We build handling equipment for forging and press shops and sell it by catalogue. Customers with several presses in a row want one industrial robot arm that travels on a raised rail past all of them, supplied with its track, supports and service platform.

1. We expect to sell 150 a year. Works cost should stay below 95,000 euros, without the control cabinet.
2. It carries 70 kg at the tool, gripper included. The load's centre of gravity may lie 200 mm beyond the tool face and 150 mm off its axis. The outer arm also carries 15 kg of the customer's valves.
3. Together with the travel, the arm must bring a tool to any position and angle. The wrist must reach 2,000 mm out from the face the arm is mounted on.
4. It needs 7 m of travel at 2.5 m/s, inside a bay 11.5 m long.
5. The main arm joints must turn at 100 degrees a second and the wrist joints at 200. It must return to a taught point within 0.1 mm.
6. Trucks and people pass below. Leave an opening 4.5 m wide and 2.1 m high between the supports.
7. A fitter must be able to stand at the robot. Allow 1,000 N anywhere on the platform.
8. The tool face is ISO 9409-1-100-6-M8. Power, signals and 6 bar air come from a cabinet on the floor.
9. If the control fails at full speed and load, the travel and the arm's main swing must be caught mechanically.
10. The air holds scale and oil mist: IP54 for the arm, IP67 for the wrist. Life is 30,000 hours at an average of 2 km/h along the rail.
11. The installation may weigh 6.5 tonnes at most. It is anchored to a concrete floor.
12. We are a welding and machining shop. No piece may be longer than 6 m, and tooling may cost no more than 15,000 euros for any one part.

**Design reasoning**

**Design decisions**

**1. What 70 kg asks of each axis.** The load weighs 687 N. The tool face is 175 mm beyond the bend axis, so the load's centre is up to √(375² + 150²) = 404 mm from it.

| Axis | Needed, standing still | Rated |
|---|---|---|
| Roll, bend | 687 × 0.404 = 277 N m, plus about 11 for the wrist's own parts | 325 and 305 N m |
| Flange | 687 × 0.15 = 103 N m | 235 N m |
| Elbow | 687 × 1.43 = 980 N m, plus about 500 for the arm | 1,600 N m |
| Shoulder | 687 × 2.30 = 1,580 N m, plus about 2,300 for the arm | 4,250 N m |

The arm's own shares are estimates and include the 15 kg of valves. The rail is the first of six motions, so five joints are enough and the arm needs no turning waist.

**2. Beside the beam, not under it or on it.** A floor rail would close the passage. Hung under the beam, the same arm would have its shoulder 225 + 120 + 380 = 725 mm below the beam's centre, and beam and columns would have to rise by that much. Standing on top, it would first have to reach down past the beam. Slung from the side, the shoulder is level with the beam's centre, 3,200 mm above the floor. The link is 870 mm long. The forearm is 1,016 mm with a 170 mm offset. Reach from the mounting face is 380 + 870 + 1,030 = 2,280 mm.

**3. A beam that must not twist.** A side-slung arm twists its beam, so the beam is a closed box, 400 × 450 × 16 mm.
- Its torsion constant is 4 × (384 × 434)² × 16 / 1,636 = 1.09 × 10⁹ mm⁴. Slit along one side, the same wall would have 1,636 × 16³ / 3 = 2.2 × 10⁶, about 490 times less.
- With 730 kg at the middle of the 7 m span it sags 0.31 mm.
- A 30 mm wall would add about 1.6 t and break the weight limit.

The beam is 9.85 m long, so the 6 m limit splits it into 4,500 and 5,350 mm. The joint lies 280 mm from mid-span, where bending is near its greatest. Five M20 screws and two 16 mm dowels hold faced end plates together there.

**4. Seven metres at speed.** A 50 mm ball screw 7 m long whirls at about 120 rpm. With a 40 mm lead it would have to turn at 3,750. A module 3 rack has no such limit. A 30 N m motor, a 5:1 gearbox and a pinion of 45 mm radius give 30 × 5 × 0.9 / 0.045 = 3,000 N. A jack screw under the gearbox sets the backlash to 0.05 mm.

The carriage runs on two size 45 rails, 340 mm apart, with six roller blocks. Two pairs stand under the arm and the third steadies the drive. At an estimated 10.5 kN a block and a load factor of 1.5, life is (116 / 15.75)^(10/3) × 100 km, just over 77,000 km.

**5. Cables through the shoulder.** A motor on the shoulder axis would block the harness. It therefore stands 125 mm to one side and drives a hollow 59:1 cycloidal reducer through gears of 25 and 75 teeth. The leads and the air hose pass through a tube of 56 mm bore. The motor is the same type as the rail's, which serves the cost aim. The elbow needs no passage, so its motor sits directly behind a 171:1 reducer.

**6. No motors in the wrist.** Three motors there would weigh 14.4 kg at 1.9 m, and their leads would have to cross a joint that turns 360 degrees each way. Instead, three identical 1 kW motors sit behind the forearm, close to the elbow axis. They drive three shafts, one inside the other.

The reducers stand at the wrist end. The roll shaft then carries about 25 N m at peak, where a reducer at the elbow would make it carry 850. The price is that the axes are coupled, and the controller must compensate.

**7. Catching a runaway.** On the rail, 730 kg at 3 m/s brings 3.3 kJ. With the rotor and the pushing drive it is about 4.5 kJ. Each end buffer takes 6.4 kJ.

At the shoulder, arm, load and rotor bring an estimated 1,840 J. Over the stroke, peak drive torque adds about 1,750 J and weight about 460 J, or 4,050 J in all. A spring-like buffer of 115 kN peak and 40 mm stroke takes half of 115 × 40, which is 2,300 J. A honeycomb cartridge crushes at a steady force and takes all 4,600 J, once. With a stroke of 32 mm it would have only 70 J to spare. The longer one costs 3 degrees of swing at each end.

At 252 mm from the axis the blow is 29 kN m. It puts an estimated 350 MPa into the link's walls, so link and base are ductile iron. Aluminium A356 could break there, where the iron at worst yields locally. From the elbow outward, where weight costs shoulder torque, the castings are A356.

**8. Where the fitter stands.** A mesh catwalk hangs 805 mm below the shoulder axis, which puts the joint at about hip height. With 1,000 N at the front edge, the 60 × 60 × 4 mm hanger post sees 1,000 × 650 / 14,500 = 45 MPa. The catwalk stands inside the arm's swing, and the controller must bar that zone. The catwalk also lacks a way up. It needs one before release, behind a gate on the floor whose key comes free only with the drives locked off. Its handholds have to be worked out, since the shoulder base passes over both ends of the catwalk.

**9. Scale and oil mist.** Lip seals close the reducers' outputs and O-rings their fixed faces. The large covers have rubber gaskets on milled joints. No cable enters the wrist. Supply cables and hose ride in a gliding chain on top of the beam.

**Making**

- Columns, beams and knee braces: sawn hollow section, with laser-cut or flame-cut plates welded on. The floor braces are laser-cut and folded.
- Guide strips, rack strips and limit dogs: welded to the beam, then milled in one set-up. The straightened beam may be 3 mm out, so rails need faces cut afterwards.
- Base, link, elbow housing, forearm and wrist: sand castings with machined seats. At 150 a year a pattern should fit the tooling limit, where a die for such large pieces would not. The shapes need 1.5 degrees of draft and openings for their cores.
- Gears: 16MnCr5, hobbed, case-hardened and ground.
- Flanges, shafts and sleeves: turned.
- Bought: motors, reducers, gearbox, rails, blocks, rack, chain, bearings, mitre gears, buffers and connectors.

**Assembly and service**

1. Stand the columns, bolt on the beams, dowel the joint and fit the braces.
2. Hang the catwalk's far half, slide the near half's middle arm in under its end, screw the two together, and weld the arms to their posts. Then fit rails, rack and chain trough.
3. Run on the blocks, bolt on the carriage plate, and fit the chain and end stops.
4. Bolt on the shoulder base, its stop block, motor and reducer. Fit the rail drive, set its backlash, then add the link.
5. Add the elbow, forearm and wrist. Lay the harness before its cover plate and the covers go on.
6. Fill the grease baths. Zero each arm joint with a two-pin gauge in its reamed holes.

Sling or prop the arm before releasing the shoulder or elbow brake.

**Check against the brief**

1. Cost: not costed, and to be priced before release. Shared motor types, sand castings and laser-cut plate serve it.
2. Load of 70 kg: not shown. By the table static torque stays within the ratings, but the margins are about 6% at the bend axis, 8% at the elbow and 9% at the shoulder, and rest on estimated weights, which have to be worked out from the model. Acceleration under full load is to be tested. The forearm has two tapped bosses for the 15 kg.
3. Reach: met, 2,280 mm. Tool angle: missed beyond 125 degrees from the forearm's direction, met with six motions up to there, outside the barred zones. The tool can't point straight back along the forearm. Question to the buyer: does any press need that?
4. Travel: met, 8,050 mm at 3 m/s. Length: met, 10.3 m of the bay's 11.5, from the chain trough's near end to the beam's far end.
5. Joint speeds: met, 120 and 225 degrees a second. Repeatability: to be tested.
6. Opening: met, 5.0 m between the floor pads and 2,315 mm under the lowest screw heads. In front of it the arm reaches below head height, and a guard that keeps people clear has still to be laid out.
7. Platform: met for posts, arms and kerb, at 45, 1,000 × 620 / 23,000 = 27 and 1,000 × 1,400 / 4 / 9,300 = 38 MPa, where S235 yields at 235. The bought mesh is to be tested, since its rear edge is unsupported for 495 mm on each side of a column. Access and edge protection: missed. There is no way up, and the platform has a kerb but no handrail, so for now the site must provide fall protection. At 2.4 m up it needs a handrail before release, removable because the robot sweeps the edge, and a way to close the gap at the robot. It also needs anchor points for the fitter's harness while the rail is put up, and drives that stay locked until the rail is off again. Where the rail's posts and the anchors can stand clear of the arm has to be worked out.
8. Tool face: met, six M8 on a circle of 100 mm, with a 125 mm pilot. Supply: met from the chain's fixed end to a tool socket and an air union on the elbow. The lines from the cabinet up to the beam are left to the site.
9. Runaway: met for energy on the rail, while the buffer's peak force is to be tested and the end stop's screws worked out for it. The shoulder misses it, since catwalk or chain can be struck before its stops. It is also to be drop-tested, because 550 J, or 12%, is spare at the upper end and a cartridge weaker than that would bottom. Afterwards the cartridge is renewed, and the reducer and link are inspected, since the corners of the link's harness passage may yield.
10. Sealing: to be tested. Life: over 38,000 hours for the guides, by calculation, but a block load 8% above the estimate would bring that down to 30,000, so the load has to be worked out. So has the reducers' life; the rest is to be tested.
11. Weight: met, an estimated 5.47 t. Anchoring: not shown. Feet and floor pads have eight holes each, but the anchors have to be worked out for the site's concrete.
12. Longest piece: met, 5,350 mm for the beam with its end plates. As one welded frame the catwalk would be 8,570 mm long over its arm caps. It is therefore two, of 4,370 and 4,285 mm, which meet on the middle arm and are held together there by four M8 screws. Tooling: not costed; the patterns still need quotes.

Two weak spots remain. The elbow and the wrist joints have no mechanical stops. The elbow and the bend need them, since a runaway there could tear the harness or strike the wrist's neck. The shoulder's stops protect neither catwalk nor chain: the elbow can reach the kerb from 65 degrees down, and the link the chain from 135 degrees up. Only the safety monitor keeps them apart. Before release the stops must catch the link short of both angles. A cartridge's stroke takes 9 degrees and its lead 1, so about 55 degrees down to 125 up would be left of the swing, to be checked against the presses. The stop block and its ribs on the base have to be laid out anew for it. No shoulder stop can keep the forearm and tool off the catwalk, which they reach even with the link level; there the monitor remains the only guard, and point 9 stays missed unless the catwalk can be moved clear. Would the buyer accept the monitor alone?

The changes still needed before release aren't in the model: it has the present shoulder stops, and it lacks the way up with its gate, the handrail, the closure for the gap at the robot, the harness anchor points, the drive lock, the guard below, and the stops for elbow and bend.

design.py (build123d, millimetres) builds the pieces and their assembly, and ends with product, the parts list, where each made piece names the folder of its shop programs. Its other words: bodies: what moves as one, the first standing still; joins: how the copies of a body hold; joints: a tree, each at 0 in the pose drawn; stops: copies that meet at the end of a range; loops: pins that close a linkage; couples: gears, screws, belts and cables; cables: drawn only; order: each copy with the way it comes from, and how far; show: about six seconds of the product at work; stands: false if it is held, hung or bolted down; mounted: what a wall, door or bench holds; carries: the load of its use; yearly: how many are made in a year; spec: the ratings, loads, sizes and flows of such a product; drives: what moves each axis; tools: tool points with their payload; tolerances: datums, sizes and fits that matter, by piece. Part 1 of 5:

FILE: design.py
"""Side-slung rail robot for 70 kg: a five-joint arm on a carriage, with its beam, columns and catwalk."""
import functools
import itertools
import math
from collections import defaultdict
from dataclasses import dataclass, replace

from build123d import *


# ---------------------------------------------------------------- axes and pose
HEIGHT = 3200  # J2 above the floor
SHOULDER_OFFSET, LINK_LENGTH, ELBOW_OFFSET, FOREARM_LENGTH, WRIST_LENGTH = 380, 870, 170, 1016, 175
LINK_RISE, FOREARM_DROOP = 3, 13  # degrees from level
TRAVEL = (-1800, 6250)
OVERTRAVEL = 120  # from each end of the travel to its buffer
STROKE = (TRAVEL[0] - OVERTRAVEL, TRAVEL[1] + OVERTRAVEL)
SHOULDER_RANGE = (-116, 140)  # the link, degrees from level
MOTOR_FACE = 115  # from J3 along the forearm to the wrist motors' flanges
DRAFT = math.tan(math.radians(1.5))
PRESS, TIGHT, SLIP, PLAY = 0.03, 0.01, 0.02, 0.04  # on the diameter: pressed parts; bearing seats; keyed gears; parts that slide together
CORNER, SMALL_CORNER = 12, 6  # of plates

# Each joint's frame has Z along its axis.
RAIL = Pos(0, 0, HEIGHT)
SHOULDER = RAIL * Pos(-SHOULDER_OFFSET, 0, 0) * Rot(-90, 0, 0)  # X toward the carriage, Y down
LINK = SHOULDER * Rot(0, 0, 180 + LINK_RISE)  # X toward the elbow
ELBOW = LINK * Pos(LINK_LENGTH, 0, 0) * Rot(0, 0, FOREARM_DROOP - LINK_RISE - 180)  # X toward the wrist
AHEAD = Plane.YZ.location
FLIP = Rot(180, 0, 0)
GEAR_CASE = Pos(MOTOR_FACE, ELBOW_OFFSET, 0) * AHEAD
FOREARM = ELBOW * GEAR_CASE
WRIST = ELBOW * Pos(FOREARM_LENGTH, ELBOW_OFFSET, 0)
WRIST_STATION = FOREARM_LENGTH - MOTOR_FACE
X, Y, Z = Vector(1, 0, 0), Vector(0, 1, 0), Vector(0, 0, 1)

# ---------------------------------------------------------------- screws and holes
PITCH = {3: 0.5, 4: 0.7, 5: 0.8, 6: 1, 8: 1.25, 10: 1.5, 12: 1.75, 14: 1.5, 16: 2, 20: 2.5}  # M14 is the air unions' fine thread
CLEARANCE = {3: 3.4, 4: 4.5, 5: 5.5, 6: 6.6, 8: 9, 10: 11, 12: 13.5, 16: 17.5, 20: 22}
HEAD = {3: 5.5, 4: 7, 5: 8.5, 6: 10, 8: 13, 10: 16, 12: 18, 16: 24, 20: 30}
SOCKET = {3: 2.5, 4: 3, 5: 4, 6: 5, 8: 6, 10: 8, 12: 10, 16: 14, 20: 17}
COUNTERBORE = {4: 8, 5: 10, 6: 11, 8: 15, 10: 18, 12: 20, 16: 26}
ON_BASE = (Align.CENTER, Align.CENTER, Align.MIN)
FITTED = defaultdict(list)  # where each kind of screw stands


@dataclass(frozen=True)
class Drilling:
    kind: str  # drill, tap, ream, or seat (a flat-bottomed counterbore)
    at: Vector
    way: Vector
    d: float
    depth: float
    through: bool = False
    fine: float = 0  # the pitch of a fine thread

    @property
    def pitch(self):
        return self.fine or PITCH[self.d]


def point(place, *xyz):
    return (place * Pos(*xyz)).position


def toward(place, way):
    return point(place, way) - place.position


def moved(place, holes):
    return [replace(h, at=point(place, h.at), way=toward(place, h.way)) for h in holes]


def within(place, holes):
    """The holes in the coordinates of a piece that stands at this place."""
    return moved(place.inverse(), holes)


def polar(radius, degrees, z=0):
    return Vector(radius * math.cos(math.radians(degrees)), radius * math.sin(math.radians(degrees)), z)


def ring(count, circle, z, start=0):
    return [polar(circle / 2, start + 360 * k / count, z) for k in range(count)]


def row(count, pitch, middle=0):
    return [middle + pitch * (k - (count - 1) / 2) for k in range(count)]


def grid(xs, ys, zs):
    return [Vector(x, y, z) for x in xs for y in ys for z in zs]


class Bolts:
    """A set of like screws in each of the frames: where the heads bear, the way the shanks point, the thickness clamped."""

    def __init__(self, d, length, grip, heads, way, *frames, piece=None, fine=0):
        self.d, self.length, self.grip, self.heads, self.way, self.frames, self.fine = d, length, grip, heads, way, frames, fine
        piece = piece or f"Screw M{d}x{length}"
        self.sets = []
        for frame in frames:
            first = len(FITTED[piece]) + 1
            FITTED[piece] += [frame * Plane(head, z_dir=-way).location for head in heads]
            self.sets.append([f"{piece}-{first + k}" for k in range(len(heads))])
        self.names = sum(self.sets, [])

    def clear(self, sunk=0, skip=0, depth=None):
        seats = [Drilling("seat", h - self.way * sunk, self.way, COUNTERBORE[self.d], sunk) for h in self.heads if sunk]
        depth = depth or self.grip - skip
        return seats + [Drilling("drill", h + self.way * skip, self.way, CLEARANCE[self.d], depth, True) for h in self.heads]

    def tapped(self, through=0):
        depth = through or math.ceil(self.length - self.grip + 2 * PITCH[self.d])
        return [Drilling("tap", h + self.way * self.grip, self.way, self.d, depth, bool(through), self.fine) for h in self.heads]


def nipples(heads, way, frame):
    return Bolts(10, 8, 0, heads, way, frame, piece="Grease nipple")


def plugs(heads, way, frame):
    """A grease bath's outlet, which is opened while the bath is filled."""
    return Bolts(10, 10, 0, heads, way, frame, piece="Grease plug")


def blanks(d, length, heads, way, *frames):
    """Screws that close spare fixing holes."""
    return Bolts(d, length, 0, heads, way, *frames)


def spare_holes(radius, angles, z):
    """M6 fixing holes in a hub's girth."""
    return [Drilling("tap", polar(radius, a, z), polar(-1, a), 6, 6) for a in angles]


def dowel_hole(dowel, at, way, depth, tight=True, through=False):
    return Drilling("ream", at, way, dowel[0] + (-SLIP if tight else SLIP), depth, through)


def gauge_hole(radius, degrees, z):
    """Each arm joint has one in either link. A two-pin gauge enters both in the folded pose, where the encoder is zeroed"""
    return [Drilling("ream", polar(radius, degrees, z), polar(-1, degrees), 6, 8)]


# ---------------------------------------------------------------- features
def outline(points, radius=0, plane=Plane.XY):
    with BuildSketch(plane) as sketch:
        turn = sum(a[0] * b[1] - b[0] * a[1] for a, b in zip(points, [*points[1:], points[0]]))
        Polygon(*(points if turn > 0 else points[::-1]), align=None)
        if radius:
            fillet(sketch.vertices(), radius)
    return sketch.sketch


def rectangle(x0, x1, y0, y1):
    return [(x0, y0), (x1, y0), (x1, y1), (x0, y1)]


def centred(width, height):
    return rectangle(-width / 2, width / 2, -height / 2, height / 2)


def both_sides(points):
    """An outline that is symmetric about X, from its upper half."""
    return [(x, -y) for x, y in points] + points[::-1]


def inset(points, by):
    """An anticlockwise outline with every side moved inward."""
    corners = [Vector(*p) for p in points]
    normals = [Z.cross((b - a).normalized()) for a, b in zip(corners, corners[1:] + corners[:1])]
    pairs = zip(corners, normals[-1:] + normals, normals)
    return [tuple(c + (m + n) * (by / (1 + m.dot(n))))[:2] for c, m, n in pairs]


def prism(points, z0, z1, radius=0, plane=Plane.XY, mode=Mode.ADD):
    return extrude(outline(points, radius, plane.offset(z0)), z1 - z0, dir=plane.z_dir, mode=mode)


def lofted(levels, plane=Plane.XY, mode=Mode.ADD):
    """Straight-sided between levels (z, outline, corner radius)."""
    return loft([outline(points, radius, plane.offset(z)) for z, points, radius in levels], ruled=True, mode=mode)


def drafted(points, z0, z1, parting, radius, plane=Plane.XY, mode=Mode.ADD):
    """A prism that narrows both ways from the parting."""
    leans = [(z, abs(z - parting) * DRAFT) for z in sorted({z0, parting, z1})]
    return lofted([(z, inset(points, lean), radius and radius - lean) for z, lean in leans], plane, mode)


def disc(d, z0, z1, plane=Plane.XY, at=(0, 0), mode=Mode.ADD):
    with Locations(plane.location * Pos(*at, min(z0, z1))):
        Cylinder(d / 2, abs(z1 - z0), align=ON_BASE, mode=mode)


def turned(profile, plane=Plane.XY, mode=Mode.ADD):
    """A profile of (radius, z) revolved about the plane's normal."""
    through_axis = Plane(plane.origin, x_dir=plane.x_dir, z_dir=-plane.y_dir)
    revolve(outline(profile, plane=through_axis), Axis(plane.origin, plane.z_dir), mode=mode)


def drill(holes):
    sizes = defaultdict(list)
    for h in holes:
        mouth = Plane(h.at - h.way, z_dir=h.way)
        sizes[h.d, h.depth + 1 + h.through].append(mouth)
        if h.kind == "tap" and not h.through:
            sizes[h.d - h.pitch, h.depth + 1 + 2 * h.pitch].append(mouth)
    for (d, depth), mouths in sizes.items():
        with Locations(*mouths):
            Cylinder(d / 2, depth, align=ON_BASE, mode=Mode.SUBTRACT)


@dataclass(frozen=True)
class Seat:
    """A milled round recess. rough: the opening that is there already. lead: the chamfer at its mouth."""
    at: Vector
    way: Vector
    d: float
    depth: float
    rough: float = 0
    lead: float = 0
    above: float = 3  # it is cut from this far over its mouth


def bore(seats):
    for s in seats:
        r = s.d / 2
        mouth = [(r + s.lead, -s.above), (r + s.lead, 0), (r, s.lead)] if s.lead else [(r, -s.above)]
        turned([(0, -s.above), *mouth, (r, s.depth), (0, s.depth)], Plane(s.at, z_dir=s.way), Mode.SUBTRACT)


def steps(*sizes, lead=0.5, inside=False):
    """The (radius, z) line of a stepped shaft or bore from z, d, z, d, ... z, with a lead-in on each open corner."""
    zs, radii, line = sizes[::2], [d / 2 for d in sizes[1::2]], []
    back = lead if inside else -lead
    for k, r in enumerate(radii):
        free = [not 0 <= n < len(radii) or (radii[n] - r) / back > 1.5 for n in (k - 1, k + 1)]
        line += [(r + back, zs[k]), (r, zs[k] + lead)] if free[0] else [(r, zs[k])]
        line += [(r, zs[k + 1] - lead), (r + back, zs[k + 1])] if free[1] else [(r, zs[k + 1])]
    return line


def sliding(d):
    """A spigot for this bore."""
    return d - max(PLAY, round(d / 1300, 2))


@dataclass(frozen=True)
class Round:
    """A turned shape: its outside and its bore, each rising in z."""
    outer: list
    inner: list = None

    def profile(self):
        return self.outer + (self.inner or [(0, self.outer[0][1]), (0, self.outer[-1][1])])[::-1]


def plate(points, thickness, radius=0, holes=()):
    with BuildPart() as part:
        prism(points, 0, thickness, radius)
        drill(holes)
    return part.part


@dataclass(frozen=True)
class Tube:
    """A hollow section to EN 10210."""
    w: float
    h: float
    wall: float
    r: float


def tube(section, length, holes=(), mitre=0):
    """A length along Z about its middle; mitred ends leave the -X side the longer."""
    reach, slant = length / 2 + section.w, math.tan(math.radians(mitre)) * section.w
    with BuildPart() as part:
        prism(centred(section.w, section.h), -reach, reach, section.r)
        prism(inset(centred(section.w, section.h), section.wall), -reach, reach, section.r - section.wall, mode=Mode.SUBTRACT)
        ends = both_sides([(-section.w, length / 2 + slant), (section.w, length / 2 - slant)])
        prism(ends, -section.h, section.h, plane=Plane.XZ, mode=Mode.INTERSECT)
        drill(holes)
    return part.part


def channel(width, height, sheet, radius, length):
    """A folded channel along X, its web on z = 0."""
    section = rectangle(-width / 2, width / 2, 0, 2 * height)
    prism(section, -length / 2, length / 2, radius + sheet, Plane.YZ)
    prism(inset(section, sheet), -length, length, radius, Plane.YZ, Mode.SUBTRACT)
    split(bisect_by=Plane.XY.offset(height), keep=Keep.BOTTOM)


# Parallel keys to DIN 6885 by shaft: width, height over the shaft, depth in it. The tubes take the low form.
# The wrist's keys are square-ended (form B), so that all their length bears: under 120 MPa at peak torque, and 50 at rated.
KEYS = {12: (4, 1.5, 2.5), 14: (5, 2, 3), 24: (8, 3, 4), 25: (6, 1.8, 2.2), 32: (10, 3, 5), 40: (6, 1.8, 2.2)}
KEY_LENGTH, KEY_ROOM = {12: 14, 25: 12, 40: 12}, 0.3


def keyway(shaft, z0, z1):
    width, over, _ = KEYS[shaft]
    prism(rectangle(0, shaft / 2 + over + KEY_ROOM, -width / 2, width / 2), z0, z1, mode=Mode.SUBTRACT)


def key(shaft, z, length, mode=Mode.ADD):
    """A round-ended key on the +X side of a shaft."""
    width, over, deep = KEYS[shaft]
    with BuildSketch(Plane((shaft / 2 - deep, 0, z), x_dir=Z, z_dir=X)) as sketch:
        SlotOverall(length, width)
    extrude(sketch.sketch, deep + over + KEY_ROOM * (mode == Mode.SUBTRACT), mode=mode)


def key_seat(shaft, z):
    key(shaft, z, KEY_LENGTH[shaft] + KEYS[shaft][0], Mode.SUBTRACT)


@dataclass(frozen=True)
class Gear:
    """A spur gear with a tooth on +X, its teeth from z = start to end."""
    module: float
    teeth: int
    start: float
    end: float
    inner: list
    shaft: int = 0  # the keyed shaft that it sits on
    hub: float = 0  # diameter from z = 0 to the teeth
    nose: float = 0  # length of a journal beyond the teeth
    thinned: float = 0.06  # each tooth, in modules

    @property
    def backlash(self):
        return self.thinned * self.module

    @property
    def length(self):
        return self.end + self.nose

    def journal(self):
        r = (BEARINGS[6905][0] - TIGHT) / 2
        return [(r, self.end), (r, self.length - 1), (r - 1, self.length)] if self.nose else []

    def blank(self):
        tip = self.module * (self.teeth + 2)
        return Round(steps(*((0, self.hub) if self.hub else ()), self.start, tip, self.end, lead=0.1) + self.journal(), self.inner)


def half_tooth(module, teeth, radius, backlash):
    """Half the angle, in radians, that a 20 degree involute tooth spans at this radius."""
    pitch, pressure = module * teeth / 2, math.radians(20)
    there = math.acos(min(1, pitch * math.cos(pressure) / radius))
    return (math.pi * module / 2 - backlash) / (2 * pitch) + math.tan(pressure) - pressure - math.tan(there) + there


def spur(gear, holes=()):
    m, pitch = gear.module, gear.module * gear.teeth / 2
    radii = (pitch - m, pitch, pitch + m)
    spans = [math.degrees(half_tooth(m, gear.teeth, r, gear.backlash)) for r in radii]
    rim = []
    for k in range(gear.teeth):
        middle = 360 * k / gear.teeth
        rise, fall = ([polar(r, middle + side * a, gear.start) for r, a in zip(radii, spans)] for side in (-1, 1))
        root = polar(pitch - 1.25 * m, middle + 180 / gear.teeth, gear.start)
        rim += [Edge.make_three_point_arc(*rise), Edge.make_line(rise[-1], fall[-1]), Edge.make_three_point_arc(*fall[::-1]),
                Edge.make_three_point_arc(fall[0], root, polar(radii[0], middle + 360 / gear.teeth - spans[0], gear.start))]
    with BuildPart() as part:
        extrude(Face(Wire(rim)), gear.end - gear.start, dir=Z, clean=False)
        if gear.hub:
            turned(Round(gear.blank().outer[:3]).profile())
        if gear.nose:
            turned(Round(gear.journal()).profile())
        turned(Round(gear.inner).profile(), mode=Mode.SUBTRACT)
        if gear.shaft:
            keyway(gear.shaft, 0, gear.length)
        drill(holes)
    return part.part


def meshing(wheel, pinion, bearing):
    """How a pinion is turned to mesh with a wheel from which it lies at this angle."""
    return Rot(0, 0, bearing + 180 + (180 + bearing * wheel.teeth) / pinion.teeth)


# ---------------------------------------------------------------- standard parts
@functools.cache
def make_screw(d, length):
    """ISO 4762."""
    r, tip = HEAD[d] / 2, min(0.6, 0.12 * d)
    with BuildPart() as part:
        turned([(0, -length), (d / 2 - tip, -length), (d / 2, tip - length), (d / 2, 0), (r, 0), (r, 0.9 * d), (r - 0.1 * d, d), (0, d)])
        with BuildSketch(Plane.XY.offset(d)):
            RegularPolygon(SOCKET[d] / 2, 6, major_radius=False)
        extrude(amount=-0.55 * d, mode=Mode.SUBTRACT)
    return part.part


def screws(d, length):
    return [place * make_screw(d, length) for place in FITTED[f"Screw M{d}x{length}"]]


@functools.cache
def make_set_screw(d, length):
    """ISO 4026."""
    with BuildPart() as part:
        turned([(0, -length), (d / 2 - 0.6, -length), (d / 2, 0.6 - length), (d / 2, 0), (0, 0)])
        with BuildSketch():
            RegularPolygon(d / 4, 6, major_radius=False)
        extrude(amount=-0.39 * length, mode=Mode.SUBTRACT)
    return part.part


@functools.cache
def make_nut(d, across, height):
    """ISO 4032."""
    with BuildPart() as part:
        with BuildSketch():
            RegularPolygon(across / 2, 6, major_radius=False)
            Circle(d / 2, mode=Mode.SUBTRACT)
        extrude(amount=height)
    return part.part


@functools.cache
def make_washer(hole, outside, thickness):
    with BuildPart() as part:
        turned(rectangle(hole / 2, outside / 2, 0, thickness))
    return part.part


SMALL_DOWEL, DOWEL, SPLICE_DOWEL, STOP_DOWEL = (6, 16), (12, 30), (16, 50), (20, 60)


@functools.cache
def make_dowel(d, length):
    """ISO 2338 or, hardened, ISO 8734."""
    with BuildPart() as part:
        turned(Round(steps(0, d, length, lead=d / 10)).profile())
    return part.part


@functools.cache
def make_key(shaft):
    width, over, deep = KEYS[shaft]
    with BuildPart() as part:
        with BuildSketch(Plane((0, 0, 0), x_dir=Z, z_dir=X)):
            Rectangle(KEY_LENGTH[shaft], width)
        extrude(amount=deep + over)
    return part.part


def key_place(shaft, z):
    return Pos(shaft / 2 - KEYS[shaft][2], 0, z)


BEARINGS = {6001: (12, 28, 8), 6201: (12, 32, 10), 6305: (25, 62, 17), 6701: (12, 18, 4), 6809: (45, 58, 7), 6905: (25, 42, 9), 6908: (40, 62, 12), 16005: (25, 47, 8)}


@functools.cache
def make_bearing_ring(number, outer):
    """A ring of a deep-groove ball bearing; the inner ring carries the row of balls."""
    small, large, width = BEARINGS[number]
    middle, section = (small + large) / 4, (large - small) / 2
    with BuildPart() as part:
        radii = (middle + 0.15 * section, large / 2) if outer else (small / 2, middle - 0.15 * section)
        turned(rectangle(*radii, 0, width))
        with Locations((0, 0, width / 2)):
            Torus(middle, 0.28 * section + 0.03 * outer, mode=Mode.SUBTRACT if outer else Mode.ADD)
    return part.part


def nipple_head(plane=Plane.XY):
    turned([(0, 0), (3, 0), (3, 5), (2.3, 8), (3.25, 10), (2, 13), (0, 13)], plane)
    with BuildSketch(plane) as hexagon:
        RegularPolygon(6.5, 6, major_radius=False)
    extrude(hexagon.sketch, 5)


@functools.cache
def make_grease_nipple():
    """DIN 71412 A, M10 x 1.5."""
    with BuildPart() as part:
        disc(10, -8, 0)
        nipple_head()
    return part.part


@functools.cache
def make_buffer(d, height):
    """A buffer on an M12 stud."""
    with BuildPart() as part:
        disc(d, 0, height)
        fillet(part.edges().sort_by(Axis.Z)[-1], d / 8)
        disc(12, -18, 0)
    return part.part


def make_grommet(hole, wall, lead):
    with BuildPart() as part:
        turned(Round(steps(-wall - 3, hole + 3, -wall, hole, 0, hole + 3, 3), steps(-wall - 3, lead, 3, inside=True)).profile())
    return part.part


def make_tube_plug(section):
    with BuildPart() as part:
        prism(centred(section.w, section.h), 0, 4, section.r)
        chamfer(part.edges().group_by(Axis.Z)[-1], 1.5)
        prism(inset(centred(section.w, section.h), section.wall), -15, 0, section.r - section.wall)
        prism(inset(centred(section.w, section.h), section.wall + 3), -15, 0, 2, mode=Mode.SUBTRACT)
    return part.part


LUG_THICK, LUG_END = 1.2, Vector(30, 0, 5)


def make_earth_lug():
    """A ring lug for 10 mm2 on M8; its lead leaves toward +X."""
    with BuildPart() as part:
        disc(16, 0, LUG_THICK)
        prism(rectangle(0, LUG_END.X, -4, 4), 0, LUG_THICK)
        disc(9, 16, LUG_END.X, Plane.YZ, (0, LUG_END.Z))
        disc(8.4, 0, LUG_THICK, mode=Mode.SUBTRACT)
    return part.part


def earth_screws(*lugs):
    return Bolts(8, 12, LUG_THICK, [Z * LUG_THICK], -Z, *lugs)


UNION_ENDS = (-22, 20)


def make_air_union():
    """A bulkhead union with a push-in port for hose 8 at each end."""
    with BuildPart() as part:
        turned(Round(steps(UNION_ENDS[0], 14, UNION_ENDS[1])).profile())
        with BuildSketch():
            RegularPolygon(9.5, 6, major_radius=False)
        extrude(amount=12)
        disc(6, *UNION_ENDS, mode=Mode.SUBTRACT)
    return part.part


def make_eyebolt(bolt):
    """DIN 580."""
    d = bolt.d
    with BuildPart() as part:
        turned([(0, -bolt.length), (d / 2, -bolt.length), (d / 2, 0), (1.1 * d, 0), (1.1 * d, 0.4 * d), (0.6 * d, 0.8 * d), (0, 0.8 * d)])
        with Locations(Pos(0, 0, 2.1 * d) * Rot(90, 0, 0)):
            Torus(1.55 * d, 0.45 * d)
    return part.part


# ---------------------------------------------------------------- servo motors
@dataclass(frozen=True)
class Motor:
    """An AC servo motor: its flange on z = 0, its shaft toward +z, its plugs on the +X side."""
    name: str
    square: float
    pilot: float
    circle: float
    screw: int
    flange: float
    body: float  # across the flats
    lengths: tuple  # from the flange's face to the ends of frame, brake and encoder
    shaft: int
    shaft_length: float
    end_tap: int
    grams: int
    lead: float  # diameter of its screened power lead, with the brake's pair
    outlet: tuple = (0, 0, -1)  # the way that lead leaves its plug

    def plug_size(self):
        return self.lead + 14

    def power_plug(self):
        return Vector((self.body + self.plug_size()) / 2, 0, 25 - self.lengths[0]) + Vector(self.outlet) * PLUG_LENGTH / 2

    def encoder_plug(self):
        return Vector(0.36 * self.body + 6, 0, 4 - self.lengths[2])

    def end_hole(self):
        return [Drilling("tap", Z * self.shaft_length, -Z, self.end_tap, 2.8 * self.end_tap)]


LARGE_MOTOR = Motor("5.5 kW 30 N m 4000 rpm", 174, 114.3, 200, 12, 18, 172, (200, 255, 300), 32, 50, 10, 27000, 22, (0, 1, 0))
ELBOW_MOTOR = Motor("2.7 kW 12 N m 4000 rpm", 130, 110, 145, 8, 14, 126, (170, 215, 255), 24, 45, 8, 13000, 13)
WRIST_MOTOR = Motor("1 kW 4 N m 5000 rpm", 90, 80, 100, 6, 10, 86, (105, 138, 168), 14, 30, 5, 4800, 10)
PILOT_DEPTH, PLUG_LENGTH = 6, 40
PINION_GAP = 7  # from a motor's flange to the shoulder that its pinion is screwed against


def octagon(across):
    return [tuple(p)[:2] for p in ring(8, across / math.cos(math.pi / 8), 0, 22.5)]


@functools.cache
def make_motor_frame(motor):
    end, plug = -motor.lengths[0], motor.power_plug()
    with BuildPart() as part:
        prism(centred(motor.square, motor.square), -motor.flange, 0, motor.screw)
        prism(octagon(motor.body), end, -motor.flange)
        turned(Round(steps(-1, motor.pilot - PLAY, 4)).profile())
        prism(centred(motor.plug_size(), motor.plug_size()), -PLUG_LENGTH, 0, 3, Plane(plug, x_dir=X, z_dir=motor.outlet))
        disc(0.88 * motor.body, end, -motor.flange - 6, mode=Mode.SUBTRACT)
        disc(motor.shaft + 0.1, end, 4, mode=Mode.SUBTRACT)
        drill([Drilling("drill", p, -Z, CLEARANCE[motor.screw], motor.flange, True) for p in ring(4, motor.circle, 0, 45)])
    return part.part


@functools.cache
def make_motor_stator(motor):
    with BuildPart() as part:
        turned(rectangle(0.25 * motor.body + 0.5, 0.44 * motor.body, 6 - motor.lengths[0], -motor.flange - 6))
    return part.part


@functools.cache
def make_motor_rotor(motor):
    frame, brake, _ = motor.lengths
    with BuildPart() as part:
        turned(Round(steps(-brake - 12, motor.shaft, motor.shaft_length)).profile())
        disc(motor.shaft + 6, 4.2, PINION_GAP)
        disc(0.5 * motor.body, 14 - frame, -motor.flange - 14)  # magnets
        disc(0.7 * motor.body, -frame - 14, -frame - 8)  # brake disc
        disc(0.5 * motor.body, -brake - 10, -brake - 8)  # code disc
        key(motor.shaft, 0.6 * motor.shaft_length, 0.6 * motor.shaft_length)
        drill(motor.end_hole())
    return part.part


@functools.cache
def make_motor_brake(motor):
    frame, brake, _ = motor.lengths
    with BuildPart() as part:
        prism(octagon(motor.body - 2), -brake, -frame)
        disc(0.7 * motor.body + 2, -frame - 14.2, -frame - 7.8, mode=Mode.SUBTRACT)
        disc(motor.shaft + 0.1, -brake, -frame, mode=Mode.SUBTRACT)
    return part.part


@functools.cache
def make_motor_encoder(motor):
    _, brake, end = motor.lengths
    plug = motor.encoder_plug()
    with BuildPart() as part:
        disc(0.72 * motor.body, -end, -brake)
        fillet(part.edges().sort_by(Axis.Z)[0], 3)
        prism(rectangle(0, plug.X + 7, -9, 9), plug.Z, plug.Z + 20, 2)
        disc(0.6 * motor.body, 8 - end, -brake, mode=Mode.SUBTRACT)
    return part.part


@functools.cache
def make_motor_board(motor):
    """The encoder's board, its reading head and chips facing the code disc."""
    floor = 8 - motor.lengths[2]
    with BuildPart() as part:
        disc(0.6 * motor.body, floor, floor + 1.6)
        with Locations(*ring(4, 0.36 * motor.body, floor + 1.6, 45)):
            Box(10, 10, 2, align=ON_BASE)
        with Locations((0.21 * motor.body, 0, floor)):
            Box(6, 8, -motor.lengths[1] - 11 - floor, align=ON_BASE)
    return part.part


# ---------------------------------------------------------------- cycloidal reducers
@dataclass(frozen=True)
class Reducer:
    """Its case bears on z = 0 with the spigot toward -z."""
    name: str
    flange: tuple  # diameter, thickness
    spigot: tuple  # diameter, length
    neck: tuple  # diameter, z of the case's end
    carrier: tuple  # diameter, z of its two ends
    bore: float
    race: float  # depth of the main bearings
    grams: tuple  # case, carrier, input
    sealed_behind: bool = False

    def bearing_stations(self):
        return 7 - self.spigot[1], min(self.neck[1], self.carrier[2] + 2) - 7 - 1.4 * self.race

    def seal_station(self):
        return -self.spigot[1] if self.sealed_behind else self.neck[1] - 5


SHOULDER_REDUCER = Reducer("hollow, 59:1, 4900 N m", (408, 48), (328, 18), (316, 80), (280, -18, 90), 110, 11, (24000, 29000, 4000))
ELBOW_REDUCER = Reducer("two-stage, 171:1, 1600 N m", (286, 40), (240, 36), (236, 52), (212, -30, 60), 40, 7, (8600, 13500, 700))
ROLL_REDUCER = Reducer("hollow, 43:1, 400 N m", (200, 38), (170, 25), (172, 40), (160, -25, 42), 50, 6, (3600, 5200, 600))
BEND_REDUCER = Reducer("59:1, 410 N m", (206, 18), (140, 18), (144, 30), (118, -26, 22), 42, 7, (2900, 2400, 550), True)
FLANGE_REDUCER = Reducer("59:1, 245 N m", (136, 26), (110, 12), (108, 28), (96, -11, 30), 24, 6, (1300, 1700, 120))
CRANK = (6, 4, 12)  # the input's crank bearing in the carrier: height over the shaft, from, to
O_RING_CORD, O_RING_GROOVE = 2, (2.8, 1.5)


def crank_ring(unit):
    return rectangle(unit.bore / 2 - 1, unit.bore / 2 + CRANK[0], *CRANK[1:])


def make_reducer_case(unit, holes):
    (spigot, length), inner = unit.spigot, unit.carrier[0] + 2
    with BuildPart() as part:
        turned(Round(steps(-length, sliding(spigot), 0, *unit.flange, *unit.neck, lead=0.8)).profile())
        disc(inner, -length, unit.neck[1], mode=Mode.SUBTRACT)
        disc(inner + 4, unit.seal_station(), unit.seal_station() + 5, mode=Mode.SUBTRACT)
        turned(rectangle(sliding(spigot) / 2, spigot / 2 + O_RING_GROOVE[0], 0, O_RING_GROOVE[1]), mode=Mode.SUBTRACT)
        drill(holes)
    return part.part


def make_reducer_carrier(unit, holes, blind=None, pilot=None, passage=0):
    """blind: the stretch that the input's bore takes. pilot: diameter and ends of a centring boss."""
    d, back, front = unit.carrier
    with BuildPart() as part:
        turned(Round(steps(back, d - PLAY, front)).profile())
        if pilot:
            turned(rectangle(pilot[0] / 2 - 8, (pilot[0] - PLAY) / 2, *pilot[1:]))
        turned(inset(crank_ring(unit), -0.05), mode=Mode.SUBTRACT)
        disc(unit.bore + 0.1, *(blind or (back - 5, front + 5)), mode=Mode.SUBTRACT)
        if passage:
            disc(passage, back, front, mode=Mode.SUBTRACT)
        for z in unit.bearing_stations():
            turned(rectangle(d / 2 - unit.race - 0.05, d, z - 0.05, z + 1.4 * unit.race + 0.05), mode=Mode.SUBTRACT)
        drill(holes)
    return part.part


@functools.cache
def make_main_bearing(unit):
    return make_washer(unit.carrier[0] - 2 * unit.race, unit.carrier[0] + 2, 1.4 * unit.race)


def make_lip_seal(unit):
    r, z = unit.carrier[0] / 2, unit.seal_station()
    with BuildPart() as part:
        turned([(r + 1, z), (r + 3, z), (r + 3, z + 5), (r + 1, z + 5), (r - 0.2, z + 3), (r - 0.2, z + 2)])
    return part.part


@functools.cache
def make_o_ring(spigot):
    with BuildPart() as part:
        Torus((math.ceil(spigot) + O_RING_CORD) / 2, O_RING_CORD / 2)
    return part.part


IN_GROOVE = Pos(0, 0, O_RING_GROOVE[1] / 2)


def motor_seats(motor, at, way, rough=0):
    """The seat for a motor's pilot, and the step round it for the O-ring."""
    width, depth = O_RING_GROOVE
    return [Seat(at, way, motor.pilot + 2 * width, depth, rough), Seat(at + way * depth, way, motor.pilot, PILOT_DEPTH - depth, rough, 0.5, depth)]
# ================================================================ the track (z from J2's height, columns from the floor)
# Each welded beam is straightened to 3 mm; then its strips, with a shoulder to lay rail or rack against, and its end plates are milled
STRIP_STOCK, SHOULDER_HEIGHT = 10, 5
BEAM, BEAM_X, BEAM_JOINT, SECTIONS, THICK_PLATE = Tube(400, 450, 16, 24), 320, 2000, (4500, 5350), 25
BEAM_FRONT, BEAM_TOP, BEAM_LENGTHS = BEAM_X - BEAM.w / 2, BEAM.h / 2, [length - 2 * THICK_PLATE for length in SECTIONS]
ALONG_RAIL, FACING_OUT = Rot(90, 0, 0), Plane((0, 0, 0), x_dir=Y, z_dir=-X).location
NEAR, FAR = 0, 1


def from_joint(lengths):
    """The middles of a near and a far length that meet at the beam's joint."""
    return BEAM_JOINT - lengths[NEAR] / 2, BEAM_JOINT + lengths[FAR] / 2


BEAMS = [Pos(BEAM_X, y, 0) * ALONG_RAIL for y in from_joint(SECTIONS)]
# The joint is bolted under the beam and in an ear on each side of the trough; its two dowels are reamed in with the beams aligned
EAR, SPLICE_LIP, SPLICE_EDGE = (60, 55), 70, 28
END_PLATE = [(x, y) for y, x in both_sides([(-BEAM_TOP - SPLICE_LIP, BEAM.w / 2), (BEAM_TOP + EAR[1], BEAM.w / 2),
                                            (BEAM_TOP + EAR[1], BEAM.w / 2 - EAR[0]), (BEAM_TOP, BEAM.w / 2 - EAR[0])])]
END_PLATES = [beam * Rot(0, turn, 0) * Pos(0, 0, length / 2) for beam, length in zip(BEAMS, BEAM_LENGTHS) for turn in (0, 180)]
SPLICE_FACE, SPLICE_WIDTH = BEAM_JOINT - THICK_PLATE, BEAM.w - EAR[0]
SPLICE_HEADS = grid(row(3, SPLICE_WIDTH / 2, BEAM_X), [SPLICE_FACE], [-BEAM_TOP - SPLICE_LIP / 2])
SPLICE_HEADS += grid(row(2, SPLICE_WIDTH, BEAM_X), [SPLICE_FACE], [BEAM_TOP + SPLICE_EDGE])
SPLICE_DOWELS = grid(row(2, 250, BEAM_X), [SPLICE_FACE], [-BEAM_TOP - SPLICE_LIP / 2])
SPLICE_BOLTS = Bolts(20, 75, 2 * THICK_PLATE, SPLICE_HEADS, Y, RAIL)
END_PLATE_HOLES = within(END_PLATES[1], SPLICE_BOLTS.clear(depth=THICK_PLATE) + [dowel_hole(SPLICE_DOWEL, p, Y, THICK_PLATE, through=True) for p in SPLICE_DOWELS])

# Columns and braces
COLUMN, COLUMN_SPAN, SPAN_MIDDLE = Tube(350, 350, 12.5, 25), 7000, 2280
COLUMN_Y = row(2, COLUMN_SPAN, SPAN_MIDDLE)
COLUMNS = [Pos(BEAM_X, y, 0) for y in COLUMN_Y]
SIDES = [column * Rot(0, 0, turn) for column in COLUMNS for turn in (0, 180)]
UNDER_BEAM = HEIGHT - BEAM_TOP
COLUMN_LENGTH = UNDER_BEAM - 3 * THICK_PLATE
COLUMN_MIDDLE = Pos(0, 0, THICK_PLATE + COLUMN_LENGTH / 2)
CAP, CAP_PLACE, BEAM_SEAT_PLACE = centred(460, 480), Pos(0, 0, UNDER_BEAM - 2 * THICK_PLATE), Pos(0, 0, UNDER_BEAM - THICK_PLATE)
CAP_BOLTS = Bolts(20, 45, THICK_PLATE, grid(row(2, 400), row(4, 135), [CAP_PLACE.position.Z]), Z, *COLUMNS)
CAP_HOLES, BEAM_SEAT_HOLES = within(CAP_PLACE, CAP_BOLTS.clear()), within(BEAM_SEAT_PLACE, CAP_BOLTS.tapped(THICK_PLATE))
FOOT = centred(760, 760)
FOOT_HOLES = [Drilling("drill", p, -Z, 26, THICK_PLATE, True) for p in grid(row(3, 320), row(3, 320), [THICK_PLATE]) if p.X or p.Y]
FOOT_GUSSET, GUSSET_PLATE = [(0, 0), (190, 0), (190, 30), (30, 420), (0, 420)], 12
FOOT_GUSSETS = [Rot(0, 0, turn) * Pos(COLUMN.w / 2, y + GUSSET_PLATE / 2, THICK_PLATE) * ALONG_RAIL for turn in range(0, 360, 90) for y in row(2, 240)]
FOOT_GUSSET_HOLES = [Drilling("drill", Vector(65, 110, GUSSET_PLATE), -Z, 50, GUSSET_PLATE, True)]  # for slings
PAD, PAD_PLATE = centred(300, 360), 20
KNEE, KNEE_LEG = Tube(150, 200, 6, 12), 830
KNEE_LENGTH = KNEE_LEG * math.sqrt(2)
PAD_FACE, KNEE_TOP = COLUMN.h / 2 + PAD_PLATE, UNDER_BEAM - 2 * PAD_PLATE
KNEE_PLACE = Plane((0, PAD_FACE + KNEE_LEG / 2, KNEE_TOP - KNEE_LEG / 2), x_dir=(0, -1, 1), z_dir=(0, 1, 1)).location
KNEE_BLANKS = [blanks(8, 12, [Vector(36 + s, side * KNEE.h / 2, 250 - s) for s in row(2, 44)], -Y * side, *[s * KNEE_PLACE for s in SIDES]) for side in (-1, 1)]
KNEE_HOLES = [h for bolts in KNEE_BLANKS for h in bolts.tapped(KNEE.wall)]
STAY_WIDTH, STAY_DEPTH, STAY_SHEET, STAY_BEND, STAY_TOP, STAY_LEAN = 200, 110, 6, 8, 1900, math.radians(20)
STAY_LENGTH = (STAY_TOP - PAD_PLATE) / math.cos(STAY_LEAN)
STAY_DOWN = Vector(0, math.sin(STAY_LEAN), -math.cos(STAY_LEAN))
STAY_PLACE = Plane(Vector(0, PAD_FACE, STAY_TOP) + STAY_DOWN * STAY_LENGTH / 2, x_dir=STAY_DOWN, z_dir=STAY_DOWN.cross(X)).location
# A pad bears with its z = 0 face: under the beam, twice on the column, and on the floor.
PADS = [Pos(0, PAD_FACE + KNEE_LEG, KNEE_TOP + PAD_PLATE) * FLIP,
        Pos(0, COLUMN.h / 2, KNEE_TOP - KNEE_LEG) * Rot(-90, 0, 0),
        Pos(0, COLUMN.h / 2, STAY_TOP - 175) * Rot(-90, 0, 0),
        Pos(0, PAD_FACE + STAY_LENGTH * math.sin(STAY_LEAN) - 60, 0)]
PAD_HEADS = grid(row(2, 252), row(4, 100), [PAD_PLATE])
PAD_BOLTS = [Bolts(12, 35, PAD_PLATE, PAD_HEADS, -Z, *[side * pad for side in SIDES]) for pad in PADS[:3]]
PAD_HOLES, KNEE_SEAT_PLACE = PAD_BOLTS[0].clear(), Pos(0, 0, -PAD_PLATE)
KNEE_SEAT_HOLES = within(KNEE_SEAT_PLACE, PAD_BOLTS[0].tapped(PAD_PLATE))
# A cleat along each knee seat hooks round the beam's front corner
SEAT_CLEAT = [(0, 0), (0, 20), (-20, 20), (-20, -PAD_PLATE), (210, -PAD_PLATE), (210, 0)]
CLEAT_REACH = PADS[0].position.Y + PAD[0][1] - GUSSET_PLATE / 2
SEAT_CLEATS = [Pos(BEAM_FRONT, y + GUSSET_PLATE / 2, UNDER_BEAM) * ALONG_RAIL for column in COLUMN_Y for y in row(2, 2 * CLEAT_REACH, column)]

# Catwalk
POST, ARM, KERB = Tube(60, 60, 4, 8), Tube(60, 60, 8, 12), Tube(40, 40, 3, 6)
POST_X, DECK, DECK_FRONT = 250, -805, -400
LONG_BAY, SHORT_BAY = 1000, 800
HANGER_Y = row(5, LONG_BAY, SPAN_MIDDLE)
BEAM_SPARES = [(170, -540), (240, -540), (370, -775), (450, -775), (175, 65), (305, 140), *[(465, y) for y in HANGER_Y]]
BEAM_BLANKS = blanks(8, 12, [Vector(x, y, -BEAM_TOP) for x, y in BEAM_SPARES], Z, RAIL)
KNEE_ARM_Y = [y for column in COLUMN_Y for y in row(2, 2 * (HANGER_Y[0] - SHORT_BAY - COLUMN_Y[0]), column)]
ARM_Y = sorted(HANGER_Y + KNEE_ARM_Y)
KNEE_POST_LENGTH = 250  # the outer arms hang from the knee braces
KNEE_POSTS = [RAIL * Pos(BEAM_X - (KNEE.h + ARM.w) / 2, y, DECK + KNEE_POST_LENGTH / 2) for y in KNEE_ARM_Y]
ARM_LENGTH, ARM_Z = POST_X - POST.w / 2 - DECK_FRONT, DECK - POST.h / 2
HANGERS = [RAIL * Pos(POST_X, y, 0) for y in HANGER_Y]
HANGER_TOP, LIGHT_PLATE = -BEAM_TOP - GUSSET_PLATE, 6
POST_LENGTH = HANGER_TOP - DECK + POST.h
HANGER_PLATE, HANGER_SHOE, ARM_CAP = centred(210, 210), rectangle(-130, 38, -38, 38), centred(170, POST.h)
HANGER_GUSSET = [(0, 0), (0, -230), (8, -230), (66, -12), (66, 0)]
HANGER_GUSSETS = [Rot(0, 0, turn) * Pos(POST.w / 2, LIGHT_PLATE / 2, HANGER_TOP) * ALONG_RAIL for turn in range(0, 360, 90)]
SHOE_PLACE = Pos(0, 0, DECK - POST.h - GUSSET_PLATE)
ARM_PLACE = Pos(-POST.w / 2 - ARM_LENGTH / 2, 0, ARM_Z) * Rot(0, 90, 0)
HANGER_BOLTS = Bolts(12, 30, GUSSET_PLATE, grid(row(2, 160), row(2, 160), [HANGER_TOP]), Z, *HANGERS)
SHOE_BOLTS = Bolts(8, 20, GUSSET_PLATE, grid([-110, -60], [0], [SHOE_PLACE.position.Z]), Z, *HANGERS)
HANGER_PLATE_HOLES = within(Pos(0, 0, HANGER_TOP), HANGER_BOLTS.clear())
SHOE_HOLES, ARM_HOLES = within(SHOE_PLACE, SHOE_BOLTS.clear()), within(ARM_PLACE, SHOE_BOLTS.tapped(ARM.wall))
POST_PLACE = Pos(0, 0, HANGER_TOP - POST_LENGTH / 2)
POST_BLANKS = blanks(8, 12, [Vector(0, -POST.h / 2, DECK)], Y, *HANGERS)
KNEE_POST_BLANKS = blanks(8, 12, grid(row(2, 22), [-ARM.h / 2], [20 - KNEE_POST_LENGTH / 2]), Y, *KNEE_POSTS)
ARM_BLANKS = blanks(8, 12, [head + Z * GUSSET_PLATE for head in SHOE_BOLTS.heads], Z, *[RAIL * Pos(POST_X, y, 0) for y in KNEE_ARM_Y])
POST_HOLES, KNEE_POST_HOLES = within(POST_PLACE, POST_BLANKS.tapped(POST.wall)), KNEE_POST_BLANKS.tapped(ARM.wall)
STRINGER_X = 150  # under the mesh's rear edge
BAYS = {bay: [k for k, (a, b) in enumerate(zip(ARM_Y, ARM_Y[1:])) if b - a == bay] for bay in (LONG_BAY, SHORT_BAY)}
STRINGERS = {bay: [RAIL * Pos(STRINGER_X, ARM_Y[k] + bay / 2, ARM_Z) * ALONG_RAIL for k in arms] for bay, arms in BAYS.items()}
SHORT_STRINGER, LONG_STRINGER = SHORT_BAY - ARM.w, LONG_BAY - ARM.w
# The catwalk is two welded frames that meet on the middle arm. The arm is the near one's, and two tabs of the far one are screwed to its side
MIDDLE_ARM = HANGERS[2] * ARM_PLACE
TABS = [RAIL * Plane((x, SPAN_MIDDLE + ARM.w / 2, ARM_Z), x_dir=X, z_dir=Y).location for x in (DECK_FRONT + ARM.w / 2, STRINGER_X - (POST.w + ARM.w) / 2)]
TAB_BOLTS = Bolts(8, 20, GUSSET_PLATE, grid(row(2, 30), [0], [GUSSET_PLATE]), -Z, *TABS)
MIDDLE_ARM_HOLES = ARM_HOLES + within(MIDDLE_ARM, [h for tab in TABS for h in moved(tab, TAB_BOLTS.tapped(ARM.wall))])
MESH_WIDTH, MESH_LENGTH, MESH_THICK = 500, 1060, 7
KERB_LENGTH = 4 * MESH_LENGTH
KERB_RUNS = [RAIL * Pos(DECK_FRONT + KERB.w / 2, SPAN_MIDDLE, z) for z in row(2, KERB.h, DECK + KERB.h)]  # one on the other, with a seam between
KERB_PLUGS = [middle * Rot(turn, 0, 0) * Pos(0, 0, KERB_LENGTH) for middle in KERB_RUNS for turn in (90, -90)]
ARM_PLUGS = [RAIL * Pos(POST_X, y, 0) * ARM_PLACE * Pos(0, 0, ARM_LENGTH / 2) for y in KNEE_ARM_Y] + [post * Pos(0, 0, KNEE_POST_LENGTH / 2) for post in KNEE_POSTS]
LEDGE, LEDGE_WALL, LEDGE_LENGTH = 100, 10, 350
LEDGE_PLACE = Plane((-COLUMN.w / 2, 0, HEIGHT + DECK), x_dir=-X, z_dir=-Y).location
LEDGE_BOLTS = Bolts(12, 25, LEDGE_WALL, grid([LEDGE_WALL], [42, 78], row(2, 130)) + [Vector(LEDGE_WALL, 42, -145)], -X, *[c * LEDGE_PLACE for c in COLUMNS])
COLUMN_LUG = Plane((COLUMN.w / 2, 0, 300), x_dir=-Z, z_dir=X).location  # to the building's earth
COLUMN_EARTH = earth_screws(*[c * COLUMN_LUG for c in COLUMNS])
COLUMN_HOLES = within(COLUMN_MIDDLE, moved(LEDGE_PLACE, LEDGE_BOLTS.tapped(COLUMN.wall)) + moved(COLUMN_LUG, COLUMN_EARTH.tapped(COLUMN.wall))
                      + [h for turn in (0, 180) for k in (1, 2) for h in moved(Rot(0, 0, turn) * PADS[k], PAD_BOLTS[k].tapped(COLUMN.wall))])

# Size 45 roller guides and a module 3 rack, on strips that are welded to the beam
GUIDE_PITCH, GUIDE_GAUGE, GUIDE_HEIGHT, GUIDE_STRIP = 105, 340, 38, (60, 20)
# Each run has a long and a short rail, in opposite order: both bridge the beam's joint, and butt at different places beyond it
GUIDE_SCREWS, LONG, SHORT = (48, 44), 0, 1
GUIDE_LENGTHS = [GUIDE_PITCH * count for count in GUIDE_SCREWS]
# The strips are in lengths of about a metre, four on the near beam and five on the far
STRIPS, GUIDE_STRIP_SCREWS = (range(-4, 0), range(5)), 10
GUIDE_STRIP_LENGTH, STRIP_STATIONS = GUIDE_STRIP_SCREWS * GUIDE_PITCH, [k + 0.5 for section in STRIPS for k in section]
# A short strip carries each rail on past the near stop: at either end the blocks keep over 110 of rail when the buffer is squeezed by 120
END_STRIP_SCREWS = 2
END_STRIP_LENGTH = END_STRIP_SCREWS * GUIDE_PITCH
GUIDE_ENDS = [BEAM_JOINT + STRIPS[NEAR].start * GUIDE_STRIP_LENGTH - END_STRIP_LENGTH, BEAM_JOINT + STRIPS[FAR].stop * GUIDE_STRIP_LENGTH]
GUIDE_SECTION = both_sides([(0, 22.5), (12, 22.5), (17, 17), (22, 17), (27, 22.5), (35, 22.5), (GUIDE_HEIGHT, 19.5)])
GUIDE_X = BEAM_FRONT - GUIDE_STRIP[1]
GUIDE_STRIPS = [RAIL * Pos(BEAM_FRONT, BEAM_JOINT + k * GUIDE_STRIP_LENGTH, z) * FACING_OUT for k in STRIP_STATIONS for z in row(2, GUIDE_GAUGE)]
END_STRIPS = [RAIL * Pos(BEAM_FRONT, GUIDE_ENDS[NEAR] + END_STRIP_LENGTH / 2, z) * FACING_OUT for z in row(2, GUIDE_GAUGE)]
GUIDES = [[RAIL * Pos(GUIDE_X, end - half, z) * FACING_OUT for end, half, z in zip(GUIDE_ENDS, row(2, length), row(2, order * GUIDE_GAUGE))]
          for length, order in zip(GUIDE_LENGTHS, (1, -1))]
GUIDE_BOLTS = [Bolts(12, 35, 21, grid(row(count, GUIDE_PITCH), [0], [21]), -Z, *guides) for count, guides in zip(GUIDE_SCREWS, GUIDES)]
RACK_MODULE, RACK_TEETH, RACK_SIZE, RACK_LINE, RACK_STRIP = 3, (424, 530), 29, 85, (30, 25)
RACK_PITCH, RACK_STRIP_LENGTH, RACK_SCREW_PITCH = math.pi * RACK_MODULE, 1000, 125
RACK = RAIL * Pos(BEAM_FRONT - RACK_STRIP[1], BEAM_JOINT, RACK_LINE) * FACING_OUT
RACK_SCREWS = [x for k in STRIP_STATIONS for x in row(RACK_STRIP_LENGTH // RACK_SCREW_PITCH, RACK_SCREW_PITCH, k * RACK_STRIP_LENGTH)]
RACK_BOLTS = Bolts(8, 45, RACK_SIZE, grid(RACK_SCREWS, [-16], [RACK_SIZE]), -Z, RACK)
RACK_STRIP_PLACES = [Pos(k * RACK_STRIP_LENGTH, -20, -RACK_STRIP[1]) for k in STRIP_STATIONS]
GUIDE_SHOULDER, RACK_SHOULDER = GUIDE_SECTION[-1][1], RACK_MODULE - RACK_SIZE - RACK_STRIP_PLACES[0].position.Y  # from each strip's middle
GUIDE_STRIP_HOLES, END_STRIP_HOLES = ([Drilling("tap", p, -Z, GUIDE_BOLTS[LONG].d, GUIDE_STRIP[1], True) for p in grid(row(count, GUIDE_PITCH), [0], [GUIDE_STRIP[1]])]
                                      for count in (GUIDE_STRIP_SCREWS, END_STRIP_SCREWS))
RACK_STRIP_HOLES = [h for h in within(RACK_STRIP_PLACES[0], RACK_BOLTS.tapped(RACK_STRIP[1])) if abs(h.at.X) < RACK_STRIP_LENGTH / 2]

# Carriage: its frame has X along the rail, Y down and Z out of the arm's mounting face
CARRIAGE = RAIL * FACING_OUT
CARRIAGE_ENDS, CARRIAGE_HEIGHT, CARRIAGE_THICK = (-260, 560), 535, 35
BLOCK_SEAT = CARRIAGE_THICK - SHOULDER_HEIGHT

BLOCK_HEIGHT, BLOCK_WIDTH, BLOCK_BODY, BLOCK_LENGTH = GUIDE_X - BLOCK_SEAT, 86, 140, 188
# Two pairs of long blocks stand under the base and share the arm's 5 kN m; the third steadies the drive.
# 10.5 kN on C 116 kN, with a load factor of 1.5, is 77,000 km, or 37,000 h at 2.1 km/h
BLOCKS = [Pos(x, y, -GUIDE_X) * Rot(0, 0, turn) for x in (-160, 90, 460) for y, turn in zip(row(2, GUIDE_GAUGE), (180, 0))]
BLOCK_BOLTS = Bolts(10, 30, 16, grid(row(2, 80), row(2, 60), [BLOCK_HEIGHT + 16]), -Z, *[CARRIAGE * b for b in BLOCKS])

# End stops for a runaway: 730 kg and the rotor at 3 m/s, with the drive still pushing, bring 4.5 kJ
STOP_SIZE, STOP_HEIGHT, BUFFER = (120, 160), 184, (160, 160)
STOP_Y = [end + edge + side * (BUFFER[1] + STOP_SIZE[0] / 2) for end, edge, side in zip(STROKE, CARRIAGE_ENDS, (-1, 1))]
STOPS = [RAIL * Pos(BEAM_FRONT, y, -20) * FACING_OUT * Rot(0, 0, turn) for y, turn in zip(STOP_Y, (0, 180))]
STOP_BOLTS = Bolts(16, 200, STOP_HEIGHT, grid(row(2, 80), row(2, 110), [STOP_HEIGHT]), -Z, *STOPS)
BUFFER_STUDS = Bolts(12, 18, 0, [Vector(STOP_SIZE[0] / 2, 0, BEAM_FRONT - CARRIAGE_THICK / 2)], -X, *STOPS, piece="End buffer")
STOP_HOLES = STOP_BOLTS.clear() + BUFFER_STUDS.tapped()

# An inductive switch on the carriage meets a dog just past each end of the travel, and stays on it up to the buffer.
# The dogs are milled with the guide strips, so the gap holds to 0.3 at both; the switch is assured to 3.2
SWITCH_AT, SWITCH_GAP, DOG = Vector(-60, 100, 0), 2, (24, 75, 240)
SWITCH_REACH = BEAM_FRONT - DOG[1] - SWITCH_GAP
LIMIT_SWITCH = Bolts(12, SWITCH_REACH, 0, [SWITCH_AT], -Z, CARRIAGE, piece="Limit switch", fine=1)
DOG_STARTS = (TRAVEL[0] - 10 - DOG[2], TRAVEL[1] + 10)
DOGS = [CARRIAGE * Pos(SWITCH_AT + X * start - Z * (BEAM_FRONT - DOG[1] / 2)) * AHEAD for start in DOG_STARTS]

# Gliding cable chain: its frame has X along the rail, Y up and Z across. The trough holds both runs, with 3 mm of play a side
CHAIN_WIDTH, CHAIN_DEPTH, CHAIN_CHEEK, CHAIN_PITCH, CHAIN_PIN, CHAIN_BAR = 184, 54, 14, 125, 20, (44, 6)
TROUGH_SHEET, TROUGH_PITCH, CHAIN_X = 3, 19 * CHAIN_PITCH, 285
TROUGH_WIDTH, TROUGH_HEIGHT, TROUGH_LENGTH = CHAIN_WIDTH + 2 * (3 + TROUGH_SHEET), 2 * CHAIN_DEPTH + TROUGH_SHEET, TROUGH_PITCH - 4
CHAIN = RAIL * Pos(CHAIN_X, 0, BEAM_TOP + TROUGH_SHEET + CHAIN_DEPTH / 2) * AHEAD
TOW_PIN, TOW_RISER = Vector(240, 56), 12
UPPER_LINKS, RISING_LINKS, LOWER_LINKS, LOOP_HEADINGS, CHAIN_BEND = 4, 11, 26, range(185, 351, 33), (-20, 36)
LOOP_RISE = -sum(polar(CHAIN_PITCH, heading).Y for heading in LOOP_HEADINGS) - TOW_PIN.Y


def chain_headings(rolled=0):
    """Of the links from tow arm to anchor. One link rolls from the lower run to the upper for two pitches of travel."""
    rising = 180 - math.degrees(math.asin(LOOP_RISE / RISING_LINKS / CHAIN_PITCH))
    return [180] * (UPPER_LINKS + rolled) + [rising] * RISING_LINKS + [*LOOP_HEADINGS] + [360] * (LOWER_LINKS - rolled)


CHAIN_PINS = list(itertools.accumulate([polar(CHAIN_PITCH, heading) for heading in chain_headings()], initial=TOW_PIN))
LINK_PLACES = [CHAIN * Plane(b, x_dir=a - b, z_dir=Z).location for a, b in zip(CHAIN_PINS, CHAIN_PINS[1:])]
CHAIN_END, ANCHOR = CHAIN * Pos(TOW_PIN), LINK_PLACES[-1] * Pos(-CHAIN_PITCH, 0, 0)
CHAIN_HEADS = grid([CHAIN_PITCH / 2], [CHAIN_DEPTH / 2 - CHAIN_BAR[1]], row(2, 120))
ANCHOR_BOLTS = Bolts(8, 25, CHAIN_BAR[1] + TROUGH_SHEET, CHAIN_HEADS, Y, ANCHOR)
# The troughs' screws stand between the lower run's crossbars. Beyond the anchor they hold the bars that the upper run glides on
TROUGHS = [RAIL * Pos(CHAIN_X, CHAIN_PINS[-1].X - 8 * CHAIN_PITCH + k * TROUGH_PITCH, BEAM_TOP) * Rot(0, 0, 90) for k in range(-1, 3)]
TROUGH_SCREWS, TROUGH_GAUGE, GLIDE_WIDTH, GLIDE_SUNK = row(3, 5 * CHAIN_PITCH), 140, 44, 24
GLIDE_BARS = [trough * Pos(0, y, TROUGH_SHEET) for trough in TROUGHS[2:] for y in row(2, TROUGH_GAUGE)]
TROUGH_BOLTS = Bolts(6, 16, TROUGH_SHEET, grid(TROUGH_SCREWS, row(2, TROUGH_GAUGE), [TROUGH_SHEET]), -Z, *TROUGHS[:2])
GLIDE_BOLTS = Bolts(6, 45, CHAIN_DEPTH - GLIDE_SUNK + TROUGH_SHEET, grid(TROUGH_SCREWS, [0], [CHAIN_DEPTH - GLIDE_SUNK]), -Z, *GLIDE_BARS)
TOW_SHEET, TOW_BEND, TOW_WIDTH, TOW_FOOT, TOW_REACH, TOW_Y = 8, 10, 160, 228, 340, 355
TOW_TOP = BEAM_TOP + TROUGH_SHEET + CHAIN_DEPTH + TOW_PIN.Y + TOW_RISER + TOW_SHEET
TOW = RAIL * Pos(CARRIAGE_THICK, TOW_Y, TOW_TOP)
TOW_BOLTS = Bolts(10, 25, TOW_SHEET, grid([TOW_SHEET], row(3, 60), [TOW_FOOT + 18 - TOW_TOP]), -X, TOW)
DRIVER_GRIP = CHAIN_BAR[1] + TOW_RISER + TOW_SHEET
DRIVER_BOLTS = Bolts(8, 35, DRIVER_GRIP, [head + Y * DRIVER_GRIP for head in CHAIN_HEADS], -Y, CHAIN_END)
# The supply is clamped at both ends of the chain. From under the tow arm it rises through a window onto a tray, which carries its loop
# over the trough's wall between two more clamps
SUPPLY = [(22, 40), (22, 15), (22, -10), (16, -32), (8, -47)]  # three motor cables, signal cable and hose: diameter, and lane across the chain
JAW_WIDTH, JAW_LENGTH, JAW_HEIGHT, JAW_SCREWS, JAW_SQUEEZE = 30, 132, 20, 116, 0.5
TRAY_SHEET, TRAY_WIDTH, TRAY_LENGTH, TRAY_RIM, TRAY_MIDDLE = 3, 330, 450, 40, Vector(214, 560)
LOOP_RADIUS, LOOP_RAMP = 86, 190
RETURN_X, RISE_X = row(2, 2 * LOOP_RADIUS, TRAY_MIDDLE.X)
RETURN_Y, RISE_Y = row(2, TOW_WIDTH - JAW_WIDTH, TOW_Y)
TRAY = RAIL * Pos(TRAY_MIDDLE + Z * TOW_TOP) * Rot(0, 0, 90)
# A clamp's frame lies between its jaws, with Y across the lanes
ANCHOR_CLAMP, TOW_CLAMP, TRAY_CLAMP, RETURN_CLAMP = SUPPLY_CLAMPS = [RAIL * Pos(x, y, z) * Rot(0, 0, turn) for x, y, z, turn in (
    (CHAIN_X, ANCHOR.position.Y - 20, BEAM_TOP + TROUGH_SHEET + JAW_HEIGHT, -90), (RISE_X, RISE_Y, TOW_TOP - TOW_SHEET - JAW_HEIGHT, -90),
    (RISE_X, RISE_Y + LOOP_RAMP, TOW_TOP + TRAY_SHEET + JAW_HEIGHT, -90), (RETURN_X, RETURN_Y, TOW_TOP + JAW_HEIGHT, 90))]
JAWS = [clamp * Rot(0, turn, 0) for clamp in SUPPLY_CLAMPS for turn in (180, 0)]  # lower, upper


def jaw_bolts(clamp, length, over=0, under=0):
    """over, under: the sheets that they clamp with the jaws."""
    return Bolts(6, length, over + 2 * JAW_HEIGHT + under, grid([0], row(2, JAW_SCREWS), [JAW_HEIGHT + over]), -Z, clamp)


ANCHOR_JAW_BOLTS, TOW_JAW_BOLTS = jaw_bolts(ANCHOR_CLAMP, 55, under=TROUGH_SHEET), jaw_bolts(TOW_CLAMP, 60, over=TOW_SHEET + TRAY_SHEET)
TRAY_JAW_BOLTS, RETURN_JAW_BOLTS = jaw_bolts(TRAY_CLAMP, 50, under=TRAY_SHEET), jaw_bolts(RETURN_CLAMP, 50)
JAW_NUTS = [bolts.frames[0] * Pos(head - Z * bolts.grip) * FLIP for bolts in (TOW_JAW_BOLTS, TRAY_JAW_BOLTS) for head in bolts.heads]
TRAY_BOLTS = Bolts(6, 10, TRAY_SHEET, grid(row(2, 65, TOW_Y + 30 - TRAY_MIDDLE.Y), (5, 150), [TRAY_SHEET]), -Z, TRAY)
TRAY_WINDOW = rectangle(*row(2, LOOP_RAMP - JAW_WIDTH - 10, RISE_Y + LOOP_RAMP / 2 - TRAY_MIDDLE.Y), *row(2, JAW_LENGTH, -LOOP_RADIUS))
